We keep hearing from small bonding and coating shops, and from college labs, that glue and paint won't hold on their plastic parts. They prepare surfaces by hand and the results vary. I want a benchtop cartesian robot that sweeps an atmospheric plasma jet over flat work. It should cover 200 x 200 mm at up to 200 mm/s, with up to 2 kg of work and fixture. Parts run from thin sheet to 20 mm thick, and the jet should sit 5 to 10 mm above them. That height only changes between batches. Customers already own stops and clamps with M8 screws.

It has to live on an ordinary bench: no more than 500 mm wide, 650 mm deep and 450 mm high, hoses included, and under 35 kg so two people can lift it. Power is a normal 100 V outlet through a standard IEC 60320 C13 cord, about 600 W. Shops have air at 0.3 to 0.5 MPa on 6 mm tube. The emergency stop must kill both motion and plasma, and letting it go must not restart anything. The plasma mustn't run without air. Worn torch parts should be changeable with ordinary hand tools.

We expect to build about 50 a year, so I don't want money sunk in tooling we can't earn back. Aim for roughly 800,000 yen a machine in parts and shop time. How you make it and who supplies it is up to you.

The designer's answer:

## What the jet and the bench ask for

The field is 200 mm each way. I add 7 mm of run-out at each end, so each axis travels 214 mm. The jet does no cutting, so running forces are small. The worst load is a crash: a part that is too tall is driven into the nozzle with all the thrust the motor has, about 250 N. That sizes the guides and the arm. The table also carries 20 N of work, perhaps at its far edge.

## Who moves, the torch or the work

| Layout | At the brief's limits | Result |
|---|---|---|
| Torch on two stacked axes | One axis pushes the other's body, rail, screw and motor, about 1.2 kg; the high-voltage lead flexes both ways | Rejected |
| Portal over a fixed table | Needs support on both sides of the work, and closes both sides to the operator | Rejected |
| Torch moves sideways, table moves front to back | Neither axis carries the other | Chosen |

The 190 mm table sweeps 190 + 214 = 404 mm, inside a 500 mm deep base. A 144 mm cabinet behind it would make 404 + 144 + 21 for buttons + 32 for the air regulator = 601 mm, leaving only 49 mm for clearances and supply lines. The cabinet therefore stands at the right, and arm and table both reach out of its left wall.

## Reaching 200 mm/s without a special motor

The table axis moves an estimated 2.4 kg plus 2 kg of work. Through a 10 mm lead the motor's rotor adds the equivalent of 2 kg. At 2 m/s², gentle enough for loose work, that takes 6.4 x 2 = 13 N, plus perhaps 10 N of drag.

| Drive | Result |
|---|---|
| Belt, 40 mm a turn | 0.15 x 2π / 0.04 = 24 N running, against 4.5 x 2 + 10 = 19 N; little margin |
| Screw, 2 mm lead | 6,000 rpm; too fast for a plain stepper |
| Ball screw 8 mm, 10 mm lead | 1,200 rpm; 0.15 x 2π x 0.9 / 0.01 = 85 N |

The ball screw wins. A NEMA 17 stepper of 0.45 N·m drives it directly and can push about 250 N in a crash. Two 626 bearings hold the screw at the motor end; one 696 floats at the other. Both axes use the same actuator, so its pieces are made 100 a year or more. This serves the cost aim.

## An overhung table that must not bind

The table's centre is 177 mm from its guide. With 2 kg at the far edge the roll is about 8 N·m. On the actuator's own 12 mm rail it would be 9.4 N·m, or 780 N across the rail's width. An 18 mm wide rail brings that to 445 N, so the table gets its own.

Two guides joined rigidly would fight each other. A stainless link, 4 x 1.5 mm with 44 mm free, joins them instead. It carries 250 / 6 = 42 MPa along the travel, would buckle only above about 1,100 N, and gives sideways and upward.

A 5 mm stainless tongue carries the table through a slot in the wall. It sags about 0.4 mm with 2 kg at the far edge. Aluminium of that thickness would sag nearly three times as much.

## Holding the arm out over the work

The actuator's body is the arm. It is screwed to a 12 mm post, braced by a gusset. Post, gusset, table guide and table actuator all stand on one 10 mm milled bed, so both axes share a datum that doesn't depend on folded sheet.

## Setting the gap by hand

A powered height axis would add a third drive for something that changes only between batches. The torch holder instead slides in a bracket's groove and is clamped by two M5 screws. The gap over the bare table runs from 4 to 34 mm. Disc springs under the screw heads should keep the slackened torch from dropping.

## Keeping high voltage inside the torch

A 10 mm copper electrode stands in a 14 mm earthed throat, a 2 mm gap. Its brass rod runs in an alumina tube between a PTFE swirl ring and a PBT bush. The torch's own live metal ends 35 mm below the earthed cap, inside the bush, and a screened plug fills the well above. At an estimated 30 L/min, air leaves the 4 mm orifice at 0.0005 / 0.0000126 = 40 m/s cold.

The torch's lines rise in a free loop and enter the wall through glands. A flexible earth lead rolls beside the table's actuator.

## Air, power and stopping

The generator takes 450 W and the 24 V supply is rated at 120 W. Air passes a filter regulator, valve and flow switch. The stop button opens a two-channel safety relay, which cuts the motor drivers, the generator's contactor and its enable. The start selector must be turned off and on again to restart. Flow, pressure and torch-temperature switches also gate the generator.

## Making fifty a year

| Pieces | Material | Process and what it asks |
|---|---|---|
| Deck, cabinet | Steel DC01, 1.5 to 3 mm | Laser, fold, powder coat; open corners, clinch nuts |
| Inner panel, clamps | Galvanised steel | Laser, some folded; bare for earthing |
| Actuator bodies | Aluminium 6063 | Extruded, sawn, ends and rail seat milled |
| Bed, post, blocks, plates, torch holder | Aluminium 6061 | Milled in few set-ups; holes on flat faces |
| Table | Aluminium 6061 | Milled, ceramic paint |
| Tongue, link, bands, clips | Stainless 304 | Laser |
| Torch barrel, collar, tube, nozzle | Stainless 303 | Turned; the collar's two flats milled |
| Electrode, rod | Copper, brass | Turned; the electrode's flats milled |
| Swirl ring, top bush | PTFE, PBT-GF30 | Turned; the ring's jets drilled, the bush's hexagon broached |

No piece needs a mould. The actuator's profile does need an extrusion die, for only 30 m a year. I accept that because milling the undercut channel from solid is slow, but quotes must first show that the milling saved on 100 bodies a year pays for the die. If it doesn't, the bodies are milled. Motors, screws, guides, air units and most electrics are bought.

## Building it and getting back in

Both actuators are built on the bench, then fitted to the bed with post and table. That unit drops onto the deck. The cabinet passes over arm and table, since its slot is open at the foot. Wired inner panel, rear panel and torch follow.

For service the right cover hangs on two pins while its seven screws go in or out. The nozzle and, once the temperature switch is unscrewed from the tube, collar and tube come off downward, and the electrode unscrews by its flats. A plain round collar that sticks would need a strap wrench, so the collar has two flats as well, 40 mm apart. They leave at least 2.3 mm of wall, more than the 2 mm at its waist.

## Checked against the brief

| Target | Verdict |
|---|---|
| Glue and paint hold, with even results | Not shown; speed, gap and line spacing to be found by wetting and bond tests on customers' plastics |
| 200 x 200 mm field | Met; 214 mm travel each way |
| 200 mm/s | Met along the arm by calculation, with 10 m/s² in the 2 mm before the end sensors, which takes (2 + 2) x 10 + 10 = 50 of the 85 N with torch and carriage at an estimated 2 kg; the table, held to 2 m/s², is slower in the field's outer 8 mm. Motor torque at speed to be tested |
| 2 kg on the table | Met by calculation, 8 N·m of roll against about 50 N·m static for one of the two blocks; guide life to be tested |
| Parts to 20 mm, jet 5 to 10 mm above | Met; 4 to 34 mm over the table |
| M8 clamps | Partly met; four M8 threads, 10 mm deep. A part that fills the field covers them and needs a fixture plate, and the clamps' height under the nozzle is to be worked out |
| 500 x 650 x 450 mm | Met before a hood is added; 450 x 553 mm, which leaves 50 and 97 mm for the air tube's bend and the mains plug, and about 400 mm high over the hoses with the torch raised |
| Under 35 kg | Met before a hood is added; about 30 kg |
| 100 V, C13 cord, about 600 W | Inlet met, C14; 450 + 120 = 570 W plus the supply's losses, so the draw is to be measured |
| Air 0.3 to 0.5 MPa, 6 mm tube | Met; regulator for 0.05 to 0.7 MPa and 6 mm tube; flow to be tested |
| Stop, no self-restart, no plasma without air | Provided; to be tested |
| Torch service with hand tools | Met with two hex keys, 2 mm for the nozzle and 4 mm to raise a torch set low, and three spanners, 6 mm for the temperature switch, 8 mm for the electrode and 40 mm for a collar that sticks |
| 50 a year, little tooling | Met, but for one extrusion die, whose payback is still to be shown |
| 800,000 yen | Not costed, and quotes must be added up before release; shared actuators, hand-set height and steppers without encoders serve it |

Trade-offs, some of them still open:

- Without encoders, lost steps go unseen until the next homing. The controller has yet to be programmed to home after each part and report a count that is off.
- With the torch at its lowest, a crash rolls the arm's guide with 250 x 0.11 = 28 N·m. Its static safety there is under 2, an estimate to be tested, where shocks usually ask for 3. The motor's current must come down or the rail get wider.
- A forward crash at the arm's far end twists the post with 250 x 0.37 = 92 N·m, and the nozzle will give by millimetres. Whether post and screws spring back isn't shown; their stresses must be calculated first.
- The field overhangs the table by 5 mm on every side.

## Fingers at the window

Guarding is missed: the head is open, and its carriage plate enters the wall's window at the right end, a pinch point at up to 250 N. No machine leaves without a clear hood over head and table, within the brief's size, weight and cost, with a switch that opens the safety relay and an outlet to an extractor, strong enough that the cabinet's fan pulls none of the jet's ozone in through window and slot.

Still to be worked out are how the hood opens for loading and for the height screws behind the torch, how it keeps hands off a nozzle still at up to 150 °C, its room over hoses that already reach about 400 of the 450 mm, its weight within the 5 kg or so that are left, and the extractor's draw against the fan's.

The model that follows has no hood yet.

design.py (build123d, millimetres) builds the pieces and their assembly, and ends with product, the parts list, where each made piece names the folder of its shop programs. Its other words: bodies: what moves as one, the first standing still; joins: how the copies of a body hold; joints: a tree, each at 0 in the pose drawn; holds_by: the pair that keeps a setting, or hand, or load; stops: copies that meet at the end of a range; couples: gears, screws, belts and cables; cables: drawn only; order: each copy with the way it comes from, and how far; show: about six seconds of the product at work; carries: the load of its use; yearly: how many are made in a year; spec: the ratings, loads, sizes and flows of such a product; drives: what moves each axis; tools: tool points with their payload; unit: two parts of one bought reducer or screw. Part 1 of 4:

FILE: design.py
"""Benchtop plasma surface treater: a two-axis cartesian robot that sweeps a plasma jet over 200 x 200 mm.

The X arm carries the torch and the Y axis, inside the cabinet, carries the table. Both use the same ball-screw actuator.
The machine's origin is on the floor under the front left corner of the base.
"""

from math import cos, radians, sin, tan, tau

from build123d import *


# Metric screws: ISO 261 pitch, ISO 273 clearance hole, counterbore, hole for a clinch nut
PITCH = {2.5: 0.45, 3: 0.5, 4: 0.7, 5: 0.8, 6: 1, 8: 1.25, 12: 1}  # M12 is the fine thread
CLEARANCE = {2.5: 2.9, 3: 3.4, 4: 4.5, 5: 5.5, 6: 6.6}
COUNTERBORE = {3: 6, 4: 8, 5: 10, 6: 11}
CLINCH_HOLE = {3: 4.2, 4: 5.4, 5: 6.4}
COUNTERSINK = {4: 8.96, 5: 11.2}  # ISO 10642
LEAD_IN = 0.5
EDGE_BREAK = 0.25  # on milled outlines, and on the cut edges of sheet that is too large to tumble
SLIP = 0.05  # comes off a spigot or tongue
TIGHT, DOWEL_FLOAT = 0.02, 1  # a pressed dowel's reamer is so much under size; the second dowel of a pair floats in a slot

UP, DOWN, LEFT, RIGHT, FRONT, REAR = (0, 0, 1), (0, 0, -1), (-1, 0, 0), (1, 0, 0), (0, -1, 0), (0, 1, 0)
STANDING, HANGING = (Align.CENTER, Align.CENTER, Align.MIN), (Align.CENTER, Align.CENTER, Align.MAX)

# Base
BASE_W, BASE_D, BASE_H = 450, 500, 20
DECK_T, DECK_R, CORNER_GAP = 3, 2, 0.3
FOOT_D, FOOT_H, PAD_H = 24, 16, 9
DECK_Z = FOOT_H + BASE_H
FOOT_X, FOOT_Y, CORNER_SCREW_Y = 12, 20, 9.5  # from the nearest edges
FOOT_BLOCK_W, FOOT_BLOCK_L, FOOT_BLOCK_H, FOOT_BLOCK_CHAMFER = 18, 26, BASE_H - DECK_T, 1.5
STIFFENER_W, STIFFENER_H, STIFFENER_T, STIFFENER_L, STIFFENER_YS = 40, 15, 2, 436, (150, 350)

# Cabinet
SHEET_T, SHEET_R, FLANGE = 1.5, 1.5, 20
FOLD = SHEET_T + SHEET_R
WALL_T, WALL_R = 2.5, 2.5  # the left wall carries the controls and is free along its slot
CAB_LEFT, CAB_RIGHT, CAB_FRONT, CAB_REAR = 304, 448, 2, 498
CAB_MID, COVER_X = (CAB_LEFT + CAB_RIGHT) / 2, CAB_RIGHT - SHEET_T
KNEE_Z, TOP_Z, LEAN = 254, 377, 40
BROW_Y = CAB_FRONT + (TOP_Z - KNEE_Z) * tan(radians(LEAN))
SLOT_FRONT, SLOT_REAR, SLOT_H = 68, 420, 11
WINDOW_FRONT, WINDOW_REAR, WINDOW_LOW, WINDOW_HIGH = 287, 381, 131, 192
NICK_X, NICK_W, NICK_H = 316, 6, 1.5
CLEAT, CLEAT_LEFT, CLEAT_L = 12, CAB_LEFT + WALL_T, 127
CLEAT_Z, CLEAT_YS = DECK_Z + CLEAT / 2, (CORNER_SCREW_Y, BASE_D - CORNER_SCREW_Y)
CLEAT_DOWN_XS, PANEL_SCREW_XS = (328, 412), (344, 428)
NUT_INSET = 12.5  # clinch nuts from the outer face of the next wall
COVER_SCREWS = {"front": [(CAB_FRONT + NUT_INSET, z) for z in (65, 190)], "top": [(y, TOP_Z - NUT_INSET) for y in (140, 300, 460)],
                "rear": [(CAB_REAR - NUT_INSET, z) for z in (65, 240)]}
COVER_PINS, PIN_D, PIN_L, PIN_HOLE, PIN_SLOT = [(y, TOP_Z - NUT_INSET) for y in (220, 380)], 4, 6, 4.3, 7  # the cover hangs on them
WALL_FLANGE_Z, WALL_NUT_ZS = DECK_Z + CLEAT + 2, (70, 215, 355)
VENT_W, VENT_L, VENT_PITCH = 4, 56, 10
VENTS = {(190, 170): 16, (290, 285): 8}  # middle and count: beside the drivers, and ahead of the generator's heat sink
GLANDS = {"return": (447, 110), "service": (440, 155), "high voltage": (402, 160)}  # y, z in the left wall
GLAND_THREAD, GLAND_HOLE = 20, 20.5

# Controls on the front
SCREEN_W, SCREEN_L, SCREEN_H, SCREEN_UP = 106, 140, 6, 78  # bezel, and its centre up the slope
GLASS_W, GLASS_L = 60, 104
SCREEN_CASE = (96, 128, 32)
METER_W, METER_L, METER_H, METER_X, METER_Z = 74, 27, 6, 404, 210
METER_CASE, METER_PORT_X = (68, 22, 45), 22
READOUT_W, READOUT_L, READOUT_X, KNOB_D, KNOB_X = 30, 9.5, -14, 11, 18
CLAMP_W, CLAMP_SCREW_X, CLAMP_DRAW = 22, 8, 0.4  # the screws bow each strap by its draw, so that it keeps pressing
BUTTON_PITCH, BUTTON_Z, BUTTON_HOLE, SELECTOR_H, SELECTOR_ANGLE = 74, 163, 22.3, 16, 52  # IEC 60947-5-1 hole D22

# Actuator, in its own frame: x from the free end toward the motor, z from the mounting face toward the carriage
BODY_L, BODY_W, BODY_H, BODY_R = 300, 36, 63, 1.5
BODY_FLOOR, BODY_WALL, BODY_MOUTH, LIP_ZS, BAND_CHANNEL = 8, 3.5, 20, (51, 57), 28.5  # the band lies sunk between the edges and laps the lips: a labyrinth
BODY_LINE_ZS, BODY_LINE = (12, 46), 0.6
MOUNT_XS, MOUNT_DOWEL_XS, MOUNT_Y = (20, 213, 280), (221, 272), 11.5
END_SCREWS = [(y, z) for y in (-14.5, 14.5) for z in (4, 54)]
END_DOWELS, DOWEL_DEPTH, DOWEL_PROUD = [(-8, 4), (8, 4)], 6, 4.5
FIELD, OVERTRAVEL, SLIDE_START = 200, 7, 39  # the carriage's centre at the free end of its stroke
STROKE = FIELD + 2 * OVERTRAVEL
RAIL_L, RAIL_W, RAIL_H, RAIL_X, RAIL_Z, SEAT_W = 295, 12, 8, 2.5, 7, 13  # 12 mm miniature rail
RAIL_THREADS = [10 + 25 * k for k in range(12)]
RAIL_HOLES = RAIL_THREADS[:6:2] + RAIL_THREADS[7::2]  # every second thread from each end takes a screw
BLOCK_L, BLOCK_W, BLOCK_H, BLOCK_HOLES, BLOCK_XS = 34.7, 27, 13, (15, 20), (-17.5, 17.5)  # two MGN12C blocks
SCREW_D, SCREW_LEAD, SCREW_Z, JOURNAL_D = 8, 10, 36, 6
NUT_D, NUT_L, NUT_FLANGE_D, NUT_FLATS, NUT_FLANGE_T, NUT_CIRCLE = 18, 20, 31, 20, 4, 25  # ball nut 0810
NUT_SCREWS = [(NUT_CIRCLE / 2 * sin(radians(a)), NUT_CIRCLE / 2 * cos(radians(a))) for a in (30, 150, 210, 330)]
NUT_SEAT_D = NUT_D + 0.5  # the nut finds the screw's axis in it before its flange is tightened
HOUSING_X0, HOUSING_X1, HOUSING_Z0, HOUSING_Z1 = -33, 37, RAIL_Z + BLOCK_H, 50
RIB_W, RIB_Z, LEDGE_T, BAY_L, BAY_R, SCREW_WAY = 13, 52, 7, 23, 4.5, 9.5
MAGNET_X, MAGNET_Z, MAGNET_D, MAGNET_HOLE = BLOCK_XS[0], 23.5, 4, 4.1
SENSOR_L, SENSOR_W, SENSOR_T, SENSOR_PITCH, SENSOR_SET = 24, 8, 4.6, 15, 1.5  # its slots let it be set so far each way
SENSOR_REACH, OVERRUN = 5.5, 5  # a sensor trips so far before the magnet is opposite, and so far before the buffer
SENSOR_XS = (SLIDE_START + MAGNET_X + OVERRUN - SENSOR_REACH, SLIDE_START + STROKE + MAGNET_X - OVERRUN + SENSOR_REACH)
SADDLE_L, SADDLE_W, PAD_Z0, PAD_Z = 62, 42, 64, 70
NECK_W, NECK_Z, WING_W, WING_Z0, WING_Z1, BAND_WAY = 18, 51, 27, 58, 61, 23
SADDLE_SCREW_XS, SADDLE_SEAT_Z = (-22, -5, 12), 57
PAD_Y, PAD_SCREW_XS, PAD_DOWEL_X, PLATE_GRIP = 16, (-22, 0, 20), 10, 2.7
BAND_W, BAND_T, BAND_LAP, BAND_R = 22, 1, 10, 3
BAND_Z = BODY_H - BAND_T
CLIP_L, CLIP_W, CLIP_T, CLIP_PITCH = 19, 9, 1.5, 10
CAP_T, CAP_W, CAP_H, CAP_R, END_GRIP = 13, 42, 66, 4, 8
FAR_BEARING, FIXED_BEARING = (15, 5), (19, 6)  # outside diameter and width of 696 and 626
FAR_POCKET, FAR_SHOULDER, SHOULDER_T, SHOULDER_D, BEARING_SHIM = 10, -1, 6, 16, 0.3
BEARING_BLOCK_T, BEARING_BLOCK_W = 20, 62
BUFFER_D, BUFFER_HOLE, BUFFER_Z, BUFFER_SUNK, BUFFER_PROUD = 5, 4.5, 48, 4, SLIDE_START + HOUSING_X0
MOTOR_W, MOTOR_L, MOTOR_PITCH, MOTOR_PILOT, MOTOR_SHAFT, MOTOR_SHAFT_L = 42, 40, 31, 22, 5, 18  # NEMA 17
SPACER_L, SPACER_FLANGE_T, SPACER_R, SPACER_WEB, SPACER_GRIP = 34, 8, 3, 4, 21  # motor housing
SPACER_SCREWS = [(y, z) for y in (-26, 26) for z in (-13, 13)]
COUPLING_D, COUPLING_L, COUPLING_X, COUPLING_WAY, KEY_WINDOW_L, KEY_WINDOW_W = 16, 20, 6, 16.5, 24, 12
SPACER_X = BODY_L + BEARING_BLOCK_T
MOTOR_X = SPACER_X + SPACER_L

# Bed, post and Y carriage
BED_LEFT, BED_RIGHT, BED_FRONT, BED_REAR, BED_T = 326, 445, 58, 422, 10
BED_Z = DECK_Z + BED_T
ARM_END, ARM_REAR, ARM_Z = 49, 366, 168
Y_AXIS_X, Y_AXIS_START, WIDE_RAIL_X, WIDE_RAIL_Y = 375, 97, 337, 76
WIDE_RAIL_L, WIDE_RAIL_W, WIDE_RAIL_H, WIDE_SEAT_W, WIDE_SUNK = 320, 18, 7, 19, 1  # wide 9 mm miniature rail, against the left shoulder of a groove
WIDE_THREADS = [10 + 30 * k for k in range(11)]
WIDE_HOLES, WIDE_Z = WIDE_THREADS[::2], BED_Z - WIDE_SUNK
WIDE_L, WIDE_W, WIDE_H, WIDE_BLOCK_HOLES, WIDE_YS = 50.7, 30, 12, (24, 23), (-32.5, 18.5)  # two MGW9H blocks, from the Y slide's centre
BED_SEATS = [(WIDE_RAIL_X, y, WIDE_Z) for y in (66, 414)] + [(414, y, BED_Z) for y in (66, 250, 414)]
BED_SCREWS = [(x, y) for x, y, _ in BED_SEATS]
POST_T, POST_LEG, POST_RIGHT, POST_NOSE, POST_HEEL, POST_THROAT_Z, POST_R = 12, 400, 444, 250, 308, 130, 10
GUSSET_L, GUSSET_H, GUSSET_TOE, GUSSET_TOP = 66, 82, 20, 12
POST_Y, GUSSET_X = ARM_REAR + POST_T / 2, POST_RIGHT - POST_T / 2
POST_FEET, POST_DOWEL = [(409, POST_Y), (435, POST_Y)], (422, POST_Y)
GUSSET_FEET, GUSSET_DOWEL, GUSSET_SCREW_ZS = [(GUSSET_X, 312), (GUSSET_X, 350)], (GUSSET_X, 331), (80, 112)
KEY_WAY_D = 6.6  # a key reaches the Y limit sensor's screws through the gusset
M5_GRIP, M6_SUNK, RAIL_GRIP = 4.6, 6.5, 2.6  # metal under the screws' heads, depth of their counterbores
TABLE_W, TABLE_T, TABLE_R, TABLE_X, TABLE_Y, TABLE_HOLES, FIXTURE_THREAD = 190, 8, 3, 160, 226, (110, 60), 8
TABLE_SCREWS, TABLE_THREAD, DECK_KEY_WAY = (80, 72), 6.1, 10  # from below; a key reaches them through the deck
TONGUE_W, TONGUE_T, TONGUE_LEFT, TONGUE_RIGHT, TONGUE_Z, TABLE_PAD = 94, 5, 92, 323, DECK_Z + 3, 2
RISER_T, RISER_AHEAD, RISER_YS, RISER_HEAD, RISER_SCREW_YS, SHELF_T, BRIDGE_T, BRIDGE_R = 12, 9, (-58, 44), 25, (-26, 4, 34), 7.5, 8, 6.5
RISER_X = WIDE_RAIL_X - WIDE_W / 2 - RISER_T / 2
RISER_Z0, RISER_Z1, SHELF_Z = TONGUE_Z + TONGUE_T, BED_Z + PAD_Z + BRIDGE_T, WIDE_Z + WIDE_H
LINK_T, LINK_W, LINK_FREE, LINK_PAD_W, LINK_PAD_L, LINK_PITCH, LINK_R = 1.5, 4, 44, 10, 20, 10, 2.5
LINK_Y = RISER_YS[0] + RISER_HEAD + LINK_FREE / 2
LINK_PADS = [k * (LINK_FREE + LINK_PAD_L) / 2 for k in (-1, 1)]
LINK_SCREW_YS = [y + k * LINK_PITCH / 2 for y in LINK_PADS for k in (-1, 1)]

# X carriage and torch; heights in the torch are from the nozzle's tip
CARRIAGE_X, CARRIAGE_T = 191, 6
TORCH_X, TORCH_Y, TORCH_Z, LOWER, RAISE = 156, 252, 62, 4, 26
HEAD_W, BRACKET_T, BRACKET_Z0, BRACKET_Z1 = 38, 10, 106, 246
BRACKET_FOOT, BRACKET_SHOULDER = 8, (10, 28)
BRACKET_SCREWS = [(x, z) for x in (-11.5, 11.5) for z in (-9, 9)]
BRACKET_DOWELS, BRACKET_SUNK = [(0, -9), (0, 9)], 5.5
GUIDE_W, GUIDE_DEPTH, GUIDE_TONGUE, CLAMP_ZS = 12, 2, 1.8, (137, 149)
WASHER_T, SPRING_STACK = 1, 1  # four disc springs, pressed flat; with its screws a turn slack the torch still drags by 20 N
CLAMP_PLAY = (CLEARANCE[5] - 5) / 2
CLAMP_SLOT = (TORCH_Z + CLAMP_ZS[0] - LOWER + CLAMP_PLAY - ARM_Z, TORCH_Z + CLAMP_ZS[1] + RAISE - CLAMP_PLAY - ARM_Z)  # centres of its ends
BRACKET_Y = ARM_REAR - PAD_Z - CARRIAGE_T - BRACKET_T
HOLDER_FRONT, HOLDER_REAR, HOLDER_Z0, HOLDER_Z1, HOLDER_CHAMFER = -22, BRACKET_Y - TORCH_Y, 71, 163, 8
SET_SCREW_ZS, TERMINAL_X, TERMINAL_YS, TERMINAL_THREAD = (103, 137), -13, {"earth": 7.5, "return": 20}, 6
LID_T, LID_CHAMFER = 8, 1  # the torch's cap
LID_Z = HOLDER_Z1 + LID_T
LID_SCREWS, LID_SUNK, LID_DOWELS, LID_DOWEL_PROUD = [(-11, -15), (11, -15)], 3.2, [(-9, 0), (9, 0)], 4
STAY_T, STAY_XS, STAY_YS, STAY_TOP_W, STAY_H, STAY_SCREWS = 2, (-3, 18), (11.5, 27.5), 12, 52, [(3, 22.5), (13, 22.5)]
LEAD_CLIP_X, LEAD_CLIP_Z, LEAD_CLIP_W, LEAD_CLIP_T, LEAD_DS = 3, 46, 10, 1.6, {"earth": 4, "return": 8}
GAS_W, GAS_T, GAS_Z0, GAS_Z1, GAS_CHAMFER = 32, 12, 80, 117, 3.5
GAS_Y, FITTING_X, SWITCH_X, GAS_SCREW_X, GAS_SCREW_ZS, GAS_SUNK = HOLDER_FRONT - GAS_T / 2, -6, 3, 8.5, (86, 104), 4.5
PORT_D, PORT_Z, SEAL_PITCH, SEAL_GROOVE_D, SEAL_GROOVE_W, PORT_SEAL = 3, 88, 14, 27.6, 2, (8, 1.15)
AIR_WAY_D, AIR_WAY_L = 5 - PITCH[5], GAS_Z1 - PORT_Z + PORT_D
CROSS_WAY_Z, CROSS_WAY_L, PLUG_L = 109.5, GAS_W / 2 - FITTING_X, 3  # from the right side, past the pressure switch into the air way
TIP_D, TIP_L, NOZZLE_D, NOZZLE_L, NOZZLE_SCREW_Z = 20, 9, 33, 25, 18
ORIFICE_D, THROAT_D, THROAT_Z, SPIGOT_D, SPIGOT_Z = 4, 14, 7, 24, 13
NECK_D, COLLAR_D, COLLAR_Z0, COLLAR_Z1, WAIST_D, WAIST_Z, WAIST_R, BEAD_R = 30, 42, 38, 56.5, 39, 47.5, 2, 2.5
COLLAR_FLATS = 40  # across them; the wall stays thicker there than at the waist
PROBE_Z, PROBE_ANGLE, PROBE_THREAD, PROBE_L = 31.5, 40, 4, 8  # the thermal switch, behind the neck and level with the arc
TUBE_FLANGE_D, TUBE_FLANGE_Z, TUBE_CONE = 33, 41, (31, 39)  # the arc strikes in the throat, 2 from the electrode
BARREL_D, BARREL_Z0, BARREL_Z1 = 38, 44, 57
BARREL_TOP, SEAL_LEAD_IN = 158, 1.5
SHANK_D, BORE_D, UNION_D, UNION_PITCH = 30, 22, 35, 1.5  # M35 x 1.5
RELIEF_W, BARREL_RELIEF_D, COLLAR_RELIEF_D, AIR_GROOVE_D, AIR_GROOVE_W = 3, 32.7, 35.4, 26.6, 4
BUSH_D, SWIRL_FLANGE_T, SWIRL_L, SWIRL_CIRCLE, SWIRL_HOLE, SWIRL_ANGLE, SWIRL_COUNT = 26, 2, 12, 15, 2, 10, 4
BUSH_BODY_D, BUSH_GROOVE_D, SWIRL_SEAL_Z = BORE_D - 2 * SLIP, 19.5, 7  # an O-ring 19 x 1.5 seals each bush, and holds the swirl ring in
BUSH_Z0, BUSH_Z1, BUSH_SEAL_Z, BUSH_PLAY = 103, HOLDER_Z1 - 0.2, 150, 0.2  # the top bush; its play round rod, sleeve and plug
SLEEVE_D, SLEEVE_BORE, SLEEVE_SUNK, SLEEVE_L = 9.5, 6.35, 6, 58.5
ROD_D, ROD_Z0, ROD_Z1, ROD_THREAD, ROD_STUB, ROD_RELIEF, ROD_SEAL_D = 6, 42, 116, 4, 7, (2.9, 1.5), 8.4  # its shoulders, its ends, the gland of its O-ring 6 x 1.5
ROD_NUT_FLATS, ROD_NUT_H, NUT_POCKET = 7, 12, 7.1
WELL_Z = ROD_Z1 + ROD_NUT_H  # live metal ends here, 35 below the earthed cap
ELECTRODE_D, ELECTRODE_L, ELECTRODE_CONE, ELECTRODE_TIP, ELECTRODE_THREAD, ELECTRODE_FLATS = 10, 18, 6, 2, 8.5, (8, 5)
CONNECTOR_THREAD, NOSE_D, SHELL_H, BOOT_D, BOOT_Z, CONTACT = 12, 10, 5, 13, 210, (6, 8)  # all but the boot
FITTING_L, AIR_SLEEVE_ZS, SWITCH_ZS = 32, (20, 44), (12, 20)  # the stem ends inside the sleeve
TERMINAL_ENDS = {"earth": (4, 11, 28), "return": (17, 10, 20)}  # stem, and the sleeve's diameter and length

# Inner panel and what it carries; places are y, z
BOSS_L, INNER_T = 10, 2
INNER_X = CAB_LEFT + WALL_T + BOSS_L + INNER_T
INNER_OUTLINE = [(90, 132), (282, 132), (282, 204), (484, 204), (484, 355), (121, 355), (121, 224), (90, 224)]
BOSSES = [(98, 214), (196, 347), (328, 212), (328, 347), (475, 212), (475, 347)]
DIN_Y, DIN_L, DIN_Z, DIN_SCREW_PITCH = 223, 202, 288, 160  # EN 60715 rail 35 x 7.5
DIN_UNITS = {"supply": (145, 40, 125, 113), "controller": (198, 60, 90, 75), "safety relay": (239, 17.5, 98, 112), "contactor": (272, 45, 58, 57),
             "terminals": (309, 25, 48, 42)}  # y, width, height, depth
GENERATOR_AT, GENERATOR_CASE, GENERATOR_HOLES, SINK_H = (396, 280), (122, 116, 70), (56, 132), 44
GENERATOR_PLUGS = {"mains": (-40, 45), "enable": (-18, 60)}  # on its front end: from its middle, and from the panel
DRIVER_YS, DRIVER_Z, DRIVER_CASE, DRIVER_PITCH = (267, 239), 177, (21, 70, 55), 79
BOARD_AT, BOARD_W, BOARD_L, BOARD_T, BOARD_INSET, BOARD_STAND = (163, 174), 110, 76, 1.6, 4.5, 8
CABLE_CLIP_AT, CABLE_CLIP_DROP, CABLE_CLIP_STAND = (223, 146), 10, 14  # it keeps the X sensors' leads off the Y carriage
BOARD_HOLES = (BOARD_W - 2 * BOARD_INSET, BOARD_L - 2 * BOARD_INSET)
BOARD_PLUGS = {"supply": (-36, 31), "controller": (-6, 31), "contactor": (22, 31), "generator": (37, 31),
               "stop": (-48, 15), "start": (-48, -3), "flow": (-48, -18), "fan": (48, 15), "valve": (48, 3), "pressure": (48, -9), "probe": (48, -21),
               "safety relay": (-35, -2), "y home": (-27, -31), "y limit": (-9, -31), "x home": (9, -31), "x limit": (27, -31)}  # from the board's centre

# Rear panel; places are x, z
FAN_AT, FAN_W, FAN_PITCH, GRILLE_D, GRILLE_SLOT, GRILLE_PITCH = (400, 285), 80, 71.5, 74, 4, 7  # 80 mm fan
INLET_AT, INLET_CUT, INLET_PITCH = (338, 78), (20, 28), 40  # IEC 60320 C14
BREAKER_AT, BREAKER_CUT, BREAKER_PITCH = (338, 138), (12, 18), 32
FILTER_AT, FILTER_PITCH, VALVE_AT, VALVE_PITCH = (344, 196), 26, (382, 188), 16
REGULATOR_AT, REGULATOR_PITCH, AIR_PORT_OFF = (420, 172), 18, 16  # it hangs outside; the air ports stand so far off the panel
BULKHEAD_AT, BULKHEAD_HOLE, STUD_AT = (VALVE_AT[0], 128), 12.5, (422, 66)

# Earth points: the stud on the rear panel, a boss each on deck and right cover, and a thread each in bed and bridge plate
DECK_EARTH_AT, COVER_EARTH_AT = (412, 446), (395, 110)
BED_EARTH_AT, EARTH_ARM_W, EARTH_RUN = (424, 218), 12, 140  # the table's earth lead: its fixed end, the arm that carries its other end, and its two straights together
BRIDGE_EARTH_AT = ((EARTH_ARM_W - SADDLE_L) / 2, Y_AXIS_X - BED_EARTH_AT[0])
LUG_T, LUG_L, LUG_BARREL, EARTH_NUT_H = 0.8, 16, 4.4, 3.2  # ring terminal and nut M4


def facing(way, points):
    """A place at each point, with its z axis along way."""
    return [Location(Plane(point, z_dir=way)) for point in points]


def grid(across, along, at=(0, 0)):
    """The four corners of a hole pattern."""
    return [(at[0] + i * across / 2, at[1] + k * along / 2) for i in (-1, 1) for k in (-1, 1)]


def pair(at, pitch):
    """Two holes, one above the other."""
    return [(at[0], at[1] + k * pitch / 2) for k in (-1, 1)]


# Frames of the sub-assemblies
X_AXIS = Pos(ARM_END, ARM_REAR, ARM_Z) * Rot(90, 0, 0)
Y_AXIS = Pos(Y_AXIS_X, Y_AXIS_START, BED_Z) * Rot(0, 0, 90)
X_AT, Y_AT = CARRIAGE_X - ARM_END, TABLE_Y - RISER_AHEAD - Y_AXIS_START
X_SLIDE, Y_SLIDE = X_AXIS * Pos(X_AT, 0, 0), Y_AXIS * Pos(Y_AT, 0, 0)
AXES, SLIDES = (X_AXIS, Y_AXIS), (X_SLIDE, Y_SLIDE)
WIDE_RAIL = Pos(WIDE_RAIL_X, WIDE_RAIL_Y, WIDE_Z) * Rot(0, 0, 90)
WIDE_BLOCKS = [Pos(WIDE_RAIL_X, TABLE_Y - RISER_AHEAD + y, WIDE_Z) * Rot(0, 0, 90) for y in WIDE_YS]
RAILS = [axis * Pos(RAIL_X, 0, RAIL_Z) for axis in AXES]
BLOCKS = [slide * Pos(x, 0, RAIL_Z) for slide in SLIDES for x in BLOCK_XS]
TORCH = Pos(TORCH_X, TORCH_Y, TORCH_Z)
BRACKET = Pos(TORCH_X, BRACKET_Y, ARM_Z)
RISER = Pos(RISER_X, TABLE_Y - RISER_AHEAD, RISER_Z0)
LINK = RISER * Pos(0, LINK_Y, RISER_Z1 - RISER_Z0)
TABLE = Pos(TABLE_X, TABLE_Y, TONGUE_Z)
UP_SLOPE = Vector(0, sin(radians(LEAN)), cos(radians(LEAN)))
OFF_SLOPE = Vector(0, -cos(radians(LEAN)), sin(radians(LEAN)))
SCREEN = Location(Plane(Vector(CAB_MID, CAB_FRONT, KNEE_Z) + UP_SLOPE * SCREEN_UP, RIGHT, OFF_SLOPE))
FRONT_FACE = Location(Plane.XZ.offset(-CAB_FRONT))
METER = FRONT_FACE * Pos(METER_X, METER_Z)
STOP_BUTTON, SELECTOR = (FRONT_FACE * Pos(CAB_MID + k * BUTTON_PITCH / 2, BUTTON_Z) for k in (-1, 1))
REAR_INSIDE = Location(Plane.XZ.offset(SHEET_T - CAB_REAR))
REGULATOR = Location(Plane((REGULATOR_AT[0], CAB_REAR, REGULATOR_AT[1]), LEFT, REAR))
INNER = Location(Plane.YZ.offset(INNER_X))
BOARD = INNER * Pos(*BOARD_AT, BOARD_STAND)
STUD, DECK_EARTH = REAR_INSIDE * Pos(*STUD_AT), Pos(*DECK_EARTH_AT, DECK_Z + BOSS_L)
COVER_EARTH = Location(Plane((COVER_X - BOSS_L, *COVER_EARTH_AT), UP, LEFT))
BED_EARTH, BRIDGE_EARTH = Pos(*BED_EARTH_AT, BED_Z), Y_SLIDE * Pos(*BRIDGE_EARTH_AT, PAD_Z + BRIDGE_T)
FOOT_CORNERS = [Pos(x, y) * Rot(0, 0, turn) for x in (FOOT_X, BASE_W - FOOT_X) for y, turn in ((0, 0), (BASE_D, 180))]

# Hole patterns that two pieces share
BLOCK_SCREWS, WIDE_SCREWS = grid(*BLOCK_HOLES), grid(*WIDE_BLOCK_HOLES)
PAD_SCREWS = [(x, y) for x in PAD_SCREW_XS for y in (-PAD_Y, PAD_Y)]
PAD_DOWELS = [(PAD_DOWEL_X, y) for y in (-PAD_Y, PAD_Y)]
MOUNTS = [(x, y) for x in MOUNT_XS for y in (-MOUNT_Y, MOUNT_Y)]
ARM_MOUNTS = [(ARM_END + x, ARM_Z + y) for x, y in MOUNTS[2:]]
BED_MOUNTS = [(Y_AXIS_X + y, Y_AXIS_START + x) for x, y in MOUNTS[:2] + MOUNTS[4:]]
ARM_DOWELS = [(ARM_END + x, 0, ARM_Z + MOUNT_Y) for x in MOUNT_DOWEL_XS]
BED_DOWELS = [(Y_AXIS_X - MOUNT_Y, Y_AXIS_START + x, BED_T) for x in MOUNT_DOWEL_XS]
TONGUE_SCREWS = [(RISER_X - TABLE_X, y - RISER_AHEAD) for y in RISER_SCREW_YS]
SET_SCREWS = [Vector(-1, -1, 0) * (HEAD_W / 2 - HOLDER_FRONT - HOLDER_CHAMFER) / 2 + Vector(0, 0, z) for z in SET_SCREW_ZS]
CLIP_XS = (-BAND_LAP / 2, BODY_L + BAND_LAP / 2)
CLIP_YS = (-CLIP_PITCH / 2, CLIP_PITCH / 2)
SENSOR_SCREW_XS = [x + k * SENSOR_PITCH / 2 for x in SENSOR_XS for k in (-1, 1)]
SET_SCREW_WAY = Vector(-1, -1, 0).normalized()
PROBE_WAY = Vector(sin(radians(PROBE_ANGLE)), cos(radians(PROBE_ANGLE)), 0)
PROBE_AT = PROBE_WAY * NECK_D / 2 + Vector(0, 0, PROBE_Z)
DIN_SCREWS = [(DIN_Y + k * DIN_SCREW_PITCH / 2, DIN_Z) for k in (-1, 1)]
DRIVER_SCREWS = [point for y in DRIVER_YS for point in pair((y, DRIVER_Z), DRIVER_PITCH)]
INNER_M4 = [*DIN_SCREWS, *grid(*GENERATOR_HOLES, GENERATOR_AT), CABLE_CLIP_AT]
INNER_M3 = DRIVER_SCREWS + grid(*BOARD_HOLES, BOARD_AT)
UNIT_SCREWS = [*grid(FAN_PITCH, FAN_PITCH, FAN_AT), *pair(BREAKER_AT, BREAKER_PITCH), *pair(FILTER_AT, FILTER_PITCH), *pair(VALVE_AT, VALVE_PITCH)]
REGULATOR_SCREWS = pair(REGULATOR_AT, REGULATOR_PITCH)
REAR_SCREWS = [(CAB_LEFT + NUT_INSET, z) for z in WALL_NUT_ZS] + [(x, CLEAT_Z) for x in PANEL_SCREW_XS]
CORNER_SCREWS = [(x, y) for x in (FOOT_X, BASE_W - FOOT_X) for y in CLEAT_YS]
CLEAT_SCREWS = [(x, y) for x in CLEAT_DOWN_XS for y in CLEAT_YS]


# Features that many pieces have

def drilled(places, d, depth=None):
    with Locations(*places):
        Hole(d / 2, depth)


def tapped(places, size, depth):
    """A blind thread; its core hole goes three pitches deeper."""
    with Locations(*places):
        Hole(size / 2, depth)
        Hole((size - PITCH[size]) / 2, depth + 3 * PITCH[size])


def doweled(way, points, depth):
    """A reamed hole for the first of two 3 mm dowels, with its pilot 1 deeper, and a slot toward it for the second."""
    first, second = (Vector(point) for point in points)
    drilled(facing(way, [first]), 3, depth)
    drilled(facing(way, [first]), 2.8, depth + 1)
    with BuildSketch(Plane(second, second - first, way)) as slot:
        SlotOverall(3 + DOWEL_FLOAT, 3)
    extrude(slot.sketch, -depth, mode=Mode.SUBTRACT)


def counterbored(places, size, sunk):
    with Locations(*places):
        CounterBoreHole(CLEARANCE[size] / 2, COUNTERBORE[size] / 2, sunk)


def seat(places, d, depth):
    """A close bore with its lead-in."""
    with Locations(*places):
        CounterSinkHole(d / 2, d / 2 + LEAD_IN, depth, 90)


def holes(points, d):
    """Round holes in the open sketch."""
    with Locations(*points):
        Circle(d / 2, mode=Mode.SUBTRACT)


def turned(profile):
    """A piece turned about z from a profile of (diameter, z)."""
    with BuildSketch(Plane.XZ) as section:
        Polygon(*[(d / 2, z) for d, z in profile], align=None)
    revolve(section.sketch, Axis.Z)


def fold(start, end, along, down, t=SHEET_T, r=SHEET_R):
    """A square bend in sheet whose sharp outer corner would run from start to end; its legs go along and down."""
    with BuildSketch(Plane(start, along, Vector(along).cross(Vector(down)))) as arc:
        with Locations((r + t, r + t)):
            Circle(r + t)
            Circle(r, mode=Mode.SUBTRACT)
        Rectangle(r + t, r + t, align=Align.MIN, mode=Mode.INTERSECT)
    run = Vector(end) - Vector(start)
    extrude(arc.sketch, run.length, dir=run.normalized())


def break_edges(sheet, t=SHEET_T, also=(), but=lambda edge: False):
    """Breaks the cut edges of the open sheet piece on both sides. Holes for screws and clinch nuts stay sharp."""
    cut = [face for face in sheet.faces() if 2 * face.area < t * sum(edge.length for edge in face.edges())]
    rim = {edge for face in cut for edge in face.edges() if not edge.is_closed and (edge.length > t or edge.geom_type == GeomType.CIRCLE)}
    flats = [face for face in sheet.faces().filter_by(GeomType.PLANE) if face not in cut]
    chamfer([edge for face in flats for edge in face.edges() if edge in rim and not but(edge)] + list(also), EDGE_BREAK)


def span(x0, x1, y0, y1, mode=Mode.ADD):
    """A rectangle in the open sketch, by its edges."""
    with Locations(((x0 + x1) / 2, (y0 + y1) / 2)):
        Rectangle(x1 - x0, y1 - y0, mode=mode)


# Base

def make_deck(brushed=True):
    """A pan with its top at z = 0; the front and rear edges close the corners."""
    bend = DECK_T + DECK_R
    with BuildPart() as deck:
        with BuildSketch():
            span(bend, BASE_W - bend, bend, BASE_D - bend)
            holes(CORNER_SCREWS, CLEARANCE[4])
            holes(CLEAT_SCREWS, CLEARANCE[4])
            holes(BED_SCREWS, CLINCH_HOLE[5])
            holes(grid(*TABLE_SCREWS, (TABLE_X, TABLE_Y)), DECK_KEY_WAY)
        extrude(amount=-DECK_T)
        for y, inward in ((0, REAR), (BASE_D, FRONT)):
            fold((bend, y, 0), (BASE_W - bend, y, 0), inward, DOWN, DECK_T, DECK_R)
            with BuildSketch(Plane.XZ.offset(-y)):
                span(0, BASE_W, -BASE_H, -bend)
            extrude(amount=DECK_T, dir=inward)
        for x, inward in ((0, RIGHT), (BASE_W, LEFT)):
            fold((x, bend, 0), (x, BASE_D - bend, 0), inward, DOWN, DECK_T, DECK_R)
            with BuildSketch(Plane.YZ.offset(x)):
                span(DECK_T + CORNER_GAP, BASE_D - DECK_T - CORNER_GAP, -BASE_H, -bend)
            extrude(amount=DECK_T, dir=inward)
        if brushed:
            ends = deck.faces().filter_by(lambda face: abs(face.area - DECK_T * (BASE_H - bend)) < 0.01)
            corners = ends.edges().filter_by(Axis.Z, reverse=True)
            key_ways = deck.edges().filter_by(lambda edge: edge.is_closed and abs(2 * edge.radius - DECK_KEY_WAY) < 0.01)
            break_edges(deck, DECK_T, also=[*corners, *key_ways])
    return deck.part


def make_stiffener():
    with BuildPart() as stiffener:
        with BuildSketch(Plane.YZ):
            span(-STIFFENER_W / 2, STIFFENER_W / 2, 0, STIFFENER_H)
            span(STIFFENER_T - STIFFENER_W / 2, STIFFENER_W / 2 - STIFFENER_T, STIFFENER_T, STIFFENER_H, Mode.SUBTRACT)
        extrude(amount=STIFFENER_L / 2, both=True)
    return stiffener.part


def make_foot_block():
    """It lies in a corner of the deck, which keeps it from turning."""
    with BuildPart() as block:
        with BuildSketch():
            span(-FOOT_BLOCK_W / 2, FOOT_BLOCK_W / 2, DECK_T, DECK_T + FOOT_BLOCK_L)
        extrude(amount=FOOT_BLOCK_H)
        chamfer(block.edges().group_by(Axis.Z)[-1], FOOT_BLOCK_CHAMFER)
        drilled(facing(UP, [(0, CORNER_SCREW_Y, FOOT_BLOCK_H)]), 4)
        drilled(facing(UP, [(0, FOOT_Y, FOOT_BLOCK_H)]), 8)
    return block.part


def make_cleat():
    """Square bar along x that holds the cabinet to the deck."""
    with BuildPart() as cleat:
        with BuildSketch(Plane.YZ):
            Rectangle(CLEAT, CLEAT)
        extrude(amount=CLEAT_L)
        drilled(facing(UP, [(x - CLEAT_LEFT, 0, 0) for x in CLEAT_DOWN_XS]), 4)
        drilled(facing(FRONT, [(x - CLEAT_LEFT, 0, 0) for x in PANEL_SCREW_XS]), 4)
        tapped(facing(LEFT, [(0, 0, 0)]), 4, 8)
    return cleat.part


# Cabinet; its shell, left wall and right cover have the machine's y and z

def side_outline(inset=0, rear=CAB_REAR):
    """The cabinet seen from the side, inset from its outer skin, as a sketch of its own."""
    knee = (CAB_FRONT + inset, KNEE_Z - inset * tan(radians(LEAN / 2)))
    brow = (BROW_Y + inset * tan(radians(45 - LEAN / 2)), TOP_Z - inset)
    with BuildSketch() as outline:
        Polygon((knee[0], DECK_Z), (rear, DECK_Z), (rear, brow[1]), brow, knee, align=None)
        fillet(outline.vertices().filter_by(lambda v: v.Y > DECK_Z + 1 and v.X < rear - 1), FOLD - inset)
    return outline.sketch


def make_shell(brushed=True):
    """Front, screen face and top in one strip, with mitred flanges for the right cover."""
    corners = [Vector(COVER_X, y, z) for y, z in ((CAB_FRONT, DECK_Z), (CAB_FRONT, KNEE_Z), (BROW_Y, TOP_Z), (CAB_REAR, TOP_Z))]
    mitres = [tan(radians(angle / 2)) for angle in (0, LEAN, 90 - LEAN, 0)]
    skin = side_outline() - side_outline(SHEET_T)
    with BuildPart() as shell:
        with BuildSketch(Plane.YZ.offset(CAB_LEFT)):
            add(skin)
        extrude(amount=COVER_X - FOLD - CAB_LEFT)
        for start, end, first, last in zip(corners, corners[1:], mitres, mitres[1:]):
            along, length = (end - start).normalized(), (end - start).length
            near, far = (CORNER_GAP if first else 0), length - (CORNER_GAP if last else 0)
            fold(start + along * (near + FOLD * first), start + along * (far - FOLD * last), LEFT, along.cross(Vector(RIGHT)))
            with BuildSketch(Plane(start, along, LEFT)):
                Polygon((near + FOLD * first, FOLD), (far - FOLD * last, FOLD), (far - FLANGE * last, FLANGE), (near + FLANGE * first, FLANGE), align=None)
            extrude(amount=SHEET_T)
        drilled(facing(RIGHT, [(COVER_X, y, z) for y, z in COVER_SCREWS["front"] + COVER_SCREWS["top"]]), CLINCH_HOLE[4], SHEET_T)
        drilled(facing(RIGHT, [(COVER_X, y, z) for y, z in COVER_PINS]), PIN_D, SHEET_T)
        with BuildSketch(Plane(SCREEN)):
            RectangleRounded(SCREEN_CASE[0] + 1, SCREEN_CASE[1] + 1, 1)
        extrude(amount=-SHEET_T, mode=Mode.SUBTRACT)
        with BuildSketch(Plane(FRONT_FACE)):
            with Locations((METER_X, METER_Z)):
                RectangleRounded(METER_CASE[0] + 1, METER_CASE[1] + 1, 1)
            with Locations((CAB_MID, BUTTON_Z)), GridLocations(BUTTON_PITCH, 0, 2, 1):
                Circle(BUTTON_HOLE / 2)
            with Locations(*[(x, CLEAT_Z) for x in PANEL_SCREW_XS]):
                Circle(CLEARANCE[4] / 2)
            with Locations((NICK_X, DECK_Z)):
                Rectangle(NICK_W, 2 * NICK_H)
        extrude(amount=-SHEET_T, mode=Mode.SUBTRACT)
        if brushed:
            break_edges(shell)
    return shell.part


def make_left_wall(brushed=True):
    """Welded into the shell. The arm passes through its window and the tongue through the slot at its foot."""
    rear, top = CAB_REAR - SHEET_T, TOP_Z - SHEET_T
    outline = side_outline(SHEET_T, rear - WALL_T - WALL_R)
    with BuildPart() as wall:
        with BuildSketch(Plane.YZ):
            add(outline)
            span(SLOT_FRONT, SLOT_REAR, DECK_Z, DECK_Z + SLOT_H, Mode.SUBTRACT)
            with Locations(((WINDOW_FRONT + WINDOW_REAR) / 2, (WINDOW_LOW + WINDOW_HIGH) / 2)):
                RectangleRounded(WINDOW_REAR - WINDOW_FRONT, WINDOW_HIGH - WINDOW_LOW, 1, mode=Mode.SUBTRACT)
            holes(GLANDS.values(), GLAND_HOLE)
            holes([(CLEAT_YS[0], CLEAT_Z)], CLEARANCE[4])
        extrude(amount=WALL_T)
        fold((0, rear, WALL_FLANGE_Z), (0, rear, top), FRONT, RIGHT, WALL_T, WALL_R)
        with BuildSketch(Plane.XZ.offset(-rear)):
            span(WALL_T + WALL_R, FLANGE, WALL_FLANGE_Z, top)
            holes([(NUT_INSET, z) for z in WALL_NUT_ZS], CLINCH_HOLE[4])
        extrude(amount=WALL_T)
        if brushed:
            break_edges(wall, WALL_T, but=lambda edge: edge.center().Y > rear - FLANGE and edge.center().Z < WALL_FLANGE_Z - WALL_T)  # the notch under the flange
    return wall.part


def make_right_cover(brushed=True):
    outline = side_outline()
    with BuildPart() as cover:
        with BuildSketch(Plane.YZ):
            add(outline)
            holes(sum(COVER_SCREWS.values(), []), CLEARANCE[4])
            holes(COVER_PINS[:1], PIN_HOLE)
            with Locations(COVER_PINS[1]):
                SlotOverall(PIN_SLOT, PIN_HOLE, mode=Mode.SUBTRACT)
            for middle, count in VENTS.items():
                with Locations(middle), GridLocations(VENT_PITCH, 0, count, 1):
                    SlotOverall(VENT_L, VENT_W, rotation=90, mode=Mode.SUBTRACT)
        extrude(amount=SHEET_T)
        if brushed:
            break_edges(cover)
    return cover.part


def make_rear_panel(brushed=True):
    """It carries the mains and air inlets and the fan, whose guard is cut into it."""
    flange_top, slots = TOP_Z - FLANGE - 1, GRILLE_D // GRILLE_PITCH
    with BuildPart() as panel:
        with BuildSketch(Plane.XZ):
            span(CAB_LEFT, COVER_X - FOLD, DECK_Z, TOP_Z - SHEET_T)
            holes(REAR_SCREWS + UNIT_SCREWS + REGULATOR_SCREWS, CLEARANCE[4])
            holes(pair(INLET_AT, INLET_PITCH), CLINCH_HOLE[3])
            holes([BULKHEAD_AT], BULKHEAD_HOLE)
            holes([STUD_AT], 4)
            for at, cut in ((INLET_AT, INLET_CUT), (BREAKER_AT, BREAKER_CUT)):
                with Locations(at):
                    RectangleRounded(*cut, 1, mode=Mode.SUBTRACT)
            for k in range(slots):
                rise = (k - (slots - 1) / 2) * GRILLE_PITCH
                with Locations((FAN_AT[0], FAN_AT[1] + rise)):
                    SlotOverall(round((GRILLE_D**2 - 4 * rise**2) ** 0.5), GRILLE_SLOT, mode=Mode.SUBTRACT)
        extrude(amount=SHEET_T)
        fold((COVER_X, 0, DECK_Z), (COVER_X, 0, flange_top), LEFT, FRONT)
        with BuildSketch(Plane.YZ.offset(COVER_X)):
            span(-FLANGE, -FOLD, DECK_Z, flange_top)
            holes([(y - CAB_REAR, z) for y, z in COVER_SCREWS["rear"]], CLINCH_HOLE[4])
        extrude(amount=-SHEET_T)
        if brushed:
            break_edges(panel, but=lambda edge: abs(edge.center().Z - flange_top) < SHEET_T)  # the flange's top end is shut in
    return panel.part


def make_inner_panel():
    with BuildPart() as panel:
        with BuildSketch() as outline:
            Polygon(*INNER_OUTLINE, align=None)
            fillet(outline.vertices(), 3)
            holes(BOSSES, CLEARANCE[4])
            holes(INNER_M4, CLINCH_HOLE[4])
            holes(INNER_M3, CLINCH_HOLE[3])
        extrude(amount=-INNER_T)
    return panel.part


def panel_clamp(case, ports=()):
    """A strap across the back of a panel unit; its legs bear on the inside of the panel, at z = 0."""
    half, depth = case[0] / 2 + FOLD + 0.5, case[2] + CLAMP_DRAW
    with BuildPart() as clamp:
        with BuildSketch(Plane.XY.offset(-depth)):
            Rectangle(2 * (half - FOLD), CLAMP_W)
            holes([(k * CLAMP_SCREW_X, 0) for k in (-1, 1)], CLEARANCE[4])
            for x in ports:
                holes([(x, 0)], 12)
        extrude(amount=SHEET_T)
        for x, inward in ((-half, RIGHT), (half, LEFT)):
            fold((x, -CLAMP_W / 2, -depth), (x, CLAMP_W / 2, -depth), inward, UP)
            with BuildSketch(Plane.YZ.offset(x)):
                span(-CLAMP_W / 2, CLAMP_W / 2, FOLD - depth, 0)
            extrude(amount=SHEET_T, dir=inward)
    return clamp.part


def make_screen_clamp():
    return panel_clamp(SCREEN_CASE)


def make_meter_clamp():
    return panel_clamp(METER_CASE, (-METER_PORT_X, METER_PORT_X))


def make_interface_board():
    with BuildPart() as board:
        with BuildSketch():
            Rectangle(BOARD_W, BOARD_L)
            holes(grid(*BOARD_HOLES), 3.2)
        extrude(amount=BOARD_T)
    return board.part


# Actuator

def body_section():
    """The extrusion's section; half lists its corners, each with a radius."""
    out, inside, mouth, channel = BODY_W / 2, BODY_W / 2 - BODY_WALL, BODY_MOUTH / 2, BAND_CHANNEL / 2
    lines = [corner for z in BODY_LINE_ZS for corner in ((out, z - 2 * BODY_LINE, 0.5), (out - BODY_LINE, z, 0.5), (out, z + 2 * BODY_LINE, 0.5))]
    half = [(out, 0, BODY_R), *lines, (out, BODY_H, BODY_R), (channel, BODY_H, 0.5), (channel, LIP_ZS[1], 0.5), (mouth, LIP_ZS[1], 0.5), (mouth, LIP_ZS[0], 0.5),
            (inside, LIP_ZS[0], 0.5), (inside, BODY_FLOOR, 1)]
    corners = half + [(-y, z, r) for y, z, r in reversed(half)]
    with BuildSketch() as section:
        Polygon(*[corner[:2] for corner in corners], align=None)
        for y, z, radius in corners:
            fillet(section.vertices().sort_by_distance((y, z, 0))[0], radius)
    return section.sketch


def make_actuator_body():
    section = body_section()
    with BuildPart() as body:
        with BuildSketch(Plane.YZ):
            add(section)
        extrude(amount=BODY_L)
        with BuildSketch(Plane.XY.offset(RAIL_Z)):
            span(0, BODY_L, -RAIL_W / 2, SEAT_W - RAIL_W / 2)  # the rail lies against the -y shoulder
        extrude(amount=BODY_FLOOR - RAIL_Z, mode=Mode.SUBTRACT)
        with Locations(*facing(DOWN, [(RAIL_X + x, 0, 0) for x in RAIL_HOLES])):
            CounterBoreHole(CLEARANCE[4] / 2, COUNTERBORE[4] / 2, RAIL_Z - RAIL_GRIP, BODY_FLOOR)
        drilled(facing(DOWN, [(x, y, 0) for x, y in MOUNTS]), 5, BODY_FLOOR + 1)
        drilled(facing(DOWN, [(x, MOUNT_Y, 0) for x in MOUNT_DOWEL_XS]), 3 - TIGHT, BODY_FLOOR + 1)
        drilled(facing(FRONT, [(x, -BODY_W / 2, MAGNET_Z) for x in SENSOR_SCREW_XS]), 2.5, BODY_WALL)
        for x, way in ((0, LEFT), (BODY_L, RIGHT)):
            tapped(facing(way, [(x, y, z) for y, z in END_SCREWS]), 3, 9)
            drilled(facing(way, [(x, y, z) for y, z in END_DOWELS]), 3 - TIGHT, DOWEL_DEPTH)
    return body.part


def body_end_holes(inner, outer, inward):
    """What bearing block and end cap share: screws and dowels to the body, a buffer's pocket and the band's screws."""
    outward = Vector(inward) * -1
    counterbored(facing(outward, [(outer, y, z) for y, z in END_SCREWS]), 3, abs(outer - inner) - END_GRIP)
    doweled(inward, [(inner, y, z) for y, z in END_DOWELS], DOWEL_DEPTH)
    drilled(facing(inward, [(inner, 0, BUFFER_Z)]), BUFFER_HOLE, BUFFER_SUNK)
    tapped(facing(UP, [(inner + outward.X * BAND_LAP / 2, y, BAND_Z) for y in CLIP_YS]), 2.5, 6.5)


def make_bearing_block():
    """With the carriage run up to it, a key reaches the ball nut's four screws through it."""
    with BuildPart() as block:
        with BuildSketch(Plane.YZ):
            with Locations((0, BAND_Z / 2)):
                RectangleRounded(BEARING_BLOCK_W, BAND_Z, SPACER_R)
            holes([(0, SCREW_Z)], SHOULDER_D)
            holes([(y, SCREW_Z + z) for y, z in NUT_SCREWS], CLEARANCE[3])
        extrude(amount=BEARING_BLOCK_T)
        tapped(facing(RIGHT, [(BEARING_BLOCK_T, y, SCREW_Z + z) for y, z in SPACER_SCREWS]), 4, 10)
        seat(facing(RIGHT, [(BEARING_BLOCK_T, 0, SCREW_Z)]), FIXED_BEARING[0], BEARING_BLOCK_T - SHOULDER_T)
        body_end_holes(0, BEARING_BLOCK_T, LEFT)
    return block.part


def band_recess():
    with BuildSketch(Plane.XY.offset(BAND_Z)) as recess:
        RectangleRounded(2 * BAND_LAP + 1, BAND_W + 1, BAND_R + 0.5)
    return recess.sketch


def make_end_cap():
    with BuildPart() as cap:
        with BuildSketch(Plane.YZ):
            with Locations((0, CAP_H / 2)):
                RectangleRounded(CAP_W, CAP_H, CAP_R)
        extrude(amount=-CAP_T)
        extrude(band_recess(), CAP_H - BAND_Z, mode=Mode.SUBTRACT)
        seat(facing(RIGHT, [(0, 0, SCREW_Z)]), FAR_BEARING[0], FAR_POCKET)
        body_end_holes(0, -CAP_T, RIGHT)
    return cap.part

def make_motor_housing():
    """Along z from the bearing block. Its spigot centres it and holds the bearings' outer rings on their shim; the window lets a key reach the coupling."""
    spigot = BEARING_BLOCK_T - SHOULDER_T - 2 * FIXED_BEARING[1] - BEARING_SHIM
    with BuildPart() as housing:
        with BuildSketch():
            RectangleRounded(BEARING_BLOCK_W, MOTOR_W, SPACER_R)
            holes(SPACER_SCREWS, CLEARANCE[4])
        extrude(amount=SPACER_FLANGE_T)
        with BuildSketch():
            RectangleRounded(MOTOR_W, MOTOR_W, SPACER_R)
        extrude(amount=SPACER_L)
        counterbored(facing(DOWN, [(x, y, 0) for x, y in grid(MOTOR_PITCH, MOTOR_PITCH)]), 3, SPACER_L - SPACER_GRIP)
        Cylinder((FIXED_BEARING[0] - SLIP) / 2, spigot, align=HANGING)
        drilled(facing(UP, [(0, 0, 0)]), COUPLING_WAY)
        seat(facing(UP, [(0, 0, SPACER_L)]), MOTOR_PILOT, SPACER_L - SPACER_WEB)
        with BuildSketch(Plane.XZ):
            with Locations((0, COUPLING_X + KEY_WINDOW_L / 2)):
                SlotOverall(KEY_WINDOW_L, KEY_WINDOW_W, rotation=90)
        extrude(amount=-MOTOR_W / 2, mode=Mode.SUBTRACT)
    return housing.part


def screw_bays():
    """Room for the heads of the guide blocks' screws, on both sides of the rib."""
    with BuildSketch(Plane.XY.offset(HOUSING_Z0 + LEDGE_T)) as bays:
        with Locations(*[(x, 0) for x in BLOCK_XS]), GridLocations(0, RIB_W - SLIP + 3 * BAY_R, 1, 2):
            RectangleRounded(BAY_L, 3 * BAY_R, BAY_R)
    return bays.sketch


def make_nut_housing():
    """It stands on the two guide blocks, holds the ball nut, and locates the saddle by its rib."""
    with BuildPart() as housing:
        with BuildSketch(Plane.YZ.offset(HOUSING_X0)):
            span(-BLOCK_W / 2, BLOCK_W / 2, HOUSING_Z0, HOUSING_Z1)
            span((SLIP - RIB_W) / 2, (RIB_W - SLIP) / 2, HOUSING_Z1, RIB_Z)
            holes([(0, SCREW_Z)], SCREW_WAY)
        extrude(amount=HOUSING_X1 - HOUSING_X0)
        extrude(screw_bays(), RIB_Z, mode=Mode.SUBTRACT)
        drilled(facing(UP, [(middle + x, y, HOUSING_Z0) for middle in BLOCK_XS for x, y in BLOCK_SCREWS]), CLEARANCE[3], LEDGE_T)
        seat(facing(RIGHT, [(HOUSING_X1, 0, SCREW_Z)]), NUT_SEAT_D, NUT_L + 0.5)
        tapped(facing(RIGHT, [(HOUSING_X1, y, SCREW_Z + z) for y, z in NUT_SCREWS]), 3, 7)
        drilled(facing(UP, [(x, 0, RIB_Z) for x in SADDLE_SCREW_XS]), 4, RIB_Z - SCREW_Z)
        drilled(facing(FRONT, [(MAGNET_X, -BLOCK_W / 2, MAGNET_Z)]), MAGNET_HOLE, 3)
    return housing.part


def make_saddle():
    """Its neck reaches through the body's mouth, and two thin webs rise past the cover band's edges to its pads."""
    with BuildPart() as saddle:
        with BuildSketch(Plane.YZ):
            span(-NECK_W / 2, NECK_W / 2, NECK_Z, WING_Z0)
            span(-WING_W / 2, WING_W / 2, WING_Z0, PAD_Z0)
            span(-SADDLE_W / 2, SADDLE_W / 2, PAD_Z0, PAD_Z)
            span(-RIB_W / 2, RIB_W / 2, NECK_Z, RIB_Z, Mode.SUBTRACT)
            span(-BAND_WAY / 2, BAND_WAY / 2, WING_Z1, PAD_Z, Mode.SUBTRACT)
        extrude(amount=SADDLE_L / 2, both=True)
        counterbored(facing(UP, [(x, 0, WING_Z1) for x in SADDLE_SCREW_XS]), 4, WING_Z1 - SADDLE_SEAT_Z)
        drilled(facing(UP, [(x, y, PAD_Z) for x, y in PAD_SCREWS]), 3)
        drilled(facing(UP, [(x, y, PAD_Z) for x, y in PAD_DOWELS]), 3 - TIGHT)
    return saddle.part


def make_cover_band(brushed=True):
    with BuildPart() as band:
        with BuildSketch():
            with Locations((BODY_L / 2, 0)):
                RectangleRounded(BODY_L + 2 * BAND_LAP, BAND_W, BAND_R)
            holes([(x, y) for x in CLIP_XS for y in CLIP_YS], CLEARANCE[2.5])
        extrude(amount=BAND_T)
        if brushed:
            break_edges(band, BAND_T)
    return band.part


def make_band_clip():
    with BuildPart() as clip:
        with BuildSketch():
            SlotOverall(CLIP_L, CLIP_W, rotation=90)
            holes([(0, y) for y in CLIP_YS], CLEARANCE[2.5])
        extrude(amount=CLIP_T)
    return clip.part


def saddle_holes(thickness):
    """The screws and dowels of a plate that lies on a saddle."""
    counterbored(facing(UP, [(x, y, thickness) for x, y in PAD_SCREWS]), 3, thickness - PLATE_GRIP)
    doweled(UP, [(x, y, thickness) for x, y in PAD_DOWELS], thickness)


def make_carriage_plate():
    torch = TORCH_X - CARRIAGE_X
    with BuildPart() as plate:
        with BuildSketch():
            span(torch - HEAD_W / 2, SADDLE_L / 2, -SADDLE_W / 2, SADDLE_W / 2)
            holes([(torch + x, y) for x, y in BRACKET_SCREWS], 4)
            holes([(torch + x, y) for x, y in BRACKET_DOWELS], 3 - TIGHT)
        extrude(amount=CARRIAGE_T)
        saddle_holes(CARRIAGE_T)
    return plate.part


def make_bridge_plate():
    """Its arm reaches from the Y saddle across to the drive link; a second one carries the table's earth lead."""
    reach, arm, earth_arm = Y_AXIS_X - RISER_X, LINK_Y + LINK_FREE / 2, EARTH_ARM_W - SADDLE_L / 2
    with BuildPart() as plate:
        with BuildSketch() as outline:
            Rectangle(SADDLE_L, SADDLE_W)
            span(arm, SADDLE_L / 2, 0, reach + RISER_T / 2)
            span(-SADDLE_L / 2, earth_arm, BRIDGE_EARTH_AT[1] - EARTH_ARM_W / 2, 0)
            for root in ((arm, SADDLE_W / 2, 0), (earth_arm, -SADDLE_W / 2, 0)):
                fillet(outline.vertices().sort_by_distance(root)[0], BRIDGE_R)
            holes([(LINK_Y + x, reach) for x in LINK_SCREW_YS[2:]] + [BRIDGE_EARTH_AT], 4)
        extrude(amount=BRIDGE_T)
        saddle_holes(BRIDGE_T)
    return plate.part


def make_drive_link():
    """All that joins the Y actuator to the table: stiff along the travel, it gives sideways and upward, so that the two guides can't bind."""
    with BuildPart() as link:
        with BuildSketch() as outline:
            Rectangle(LINK_W, LINK_FREE)
            with Locations(*[(0, y) for y in LINK_PADS]):
                Rectangle(LINK_PAD_W, LINK_PAD_L)
            fillet(outline.vertices().filter_by(lambda v: abs(v.X) < LINK_W / 2 + 0.1), LINK_R)
            holes([(0, y) for y in LINK_SCREW_YS], CLEARANCE[4])
        extrude(amount=LINK_T)
    return link.part


# Bed, post and table; the bed has the machine's x and y, the post its x and z

def make_bed():
    """The common datum of both axes: a shoulder and two dowels lay the Y guides parallel. All that stands on it is screwed from below."""
    with BuildPart() as bed:
        with BuildSketch() as outline:
            span(BED_LEFT, BED_RIGHT, BED_FRONT, BED_REAR)
            fillet(outline.vertices(), 3)
            holes(BED_SCREWS, CLEARANCE[5])
            holes([POST_DOWEL, GUSSET_DOWEL], 4 - TIGHT)
            holes([BED_EARTH_AT], 4)
        extrude(amount=BED_T)
        with BuildSketch(Plane.XY.offset(BED_T)):
            span(WIDE_RAIL_X - WIDE_RAIL_W / 2, WIDE_RAIL_X - WIDE_RAIL_W / 2 + WIDE_SEAT_W, BED_FRONT, BED_REAR)
        extrude(amount=-WIDE_SUNK, mode=Mode.SUBTRACT)
        doweled(UP, BED_DOWELS, DOWEL_DEPTH)
        counterbored(facing(DOWN, [(x, y, 0) for x, y in BED_MOUNTS]), 5, BED_T - M5_GRIP)
        counterbored(facing(DOWN, [(WIDE_RAIL_X, WIDE_RAIL_Y + y, 0) for y in WIDE_HOLES]), 4, BED_T - WIDE_SUNK - RAIL_GRIP)
        counterbored(facing(DOWN, [(x, y, 0) for x, y in POST_FEET + GUSSET_FEET]), 6, M6_SUNK)
    return bed.part
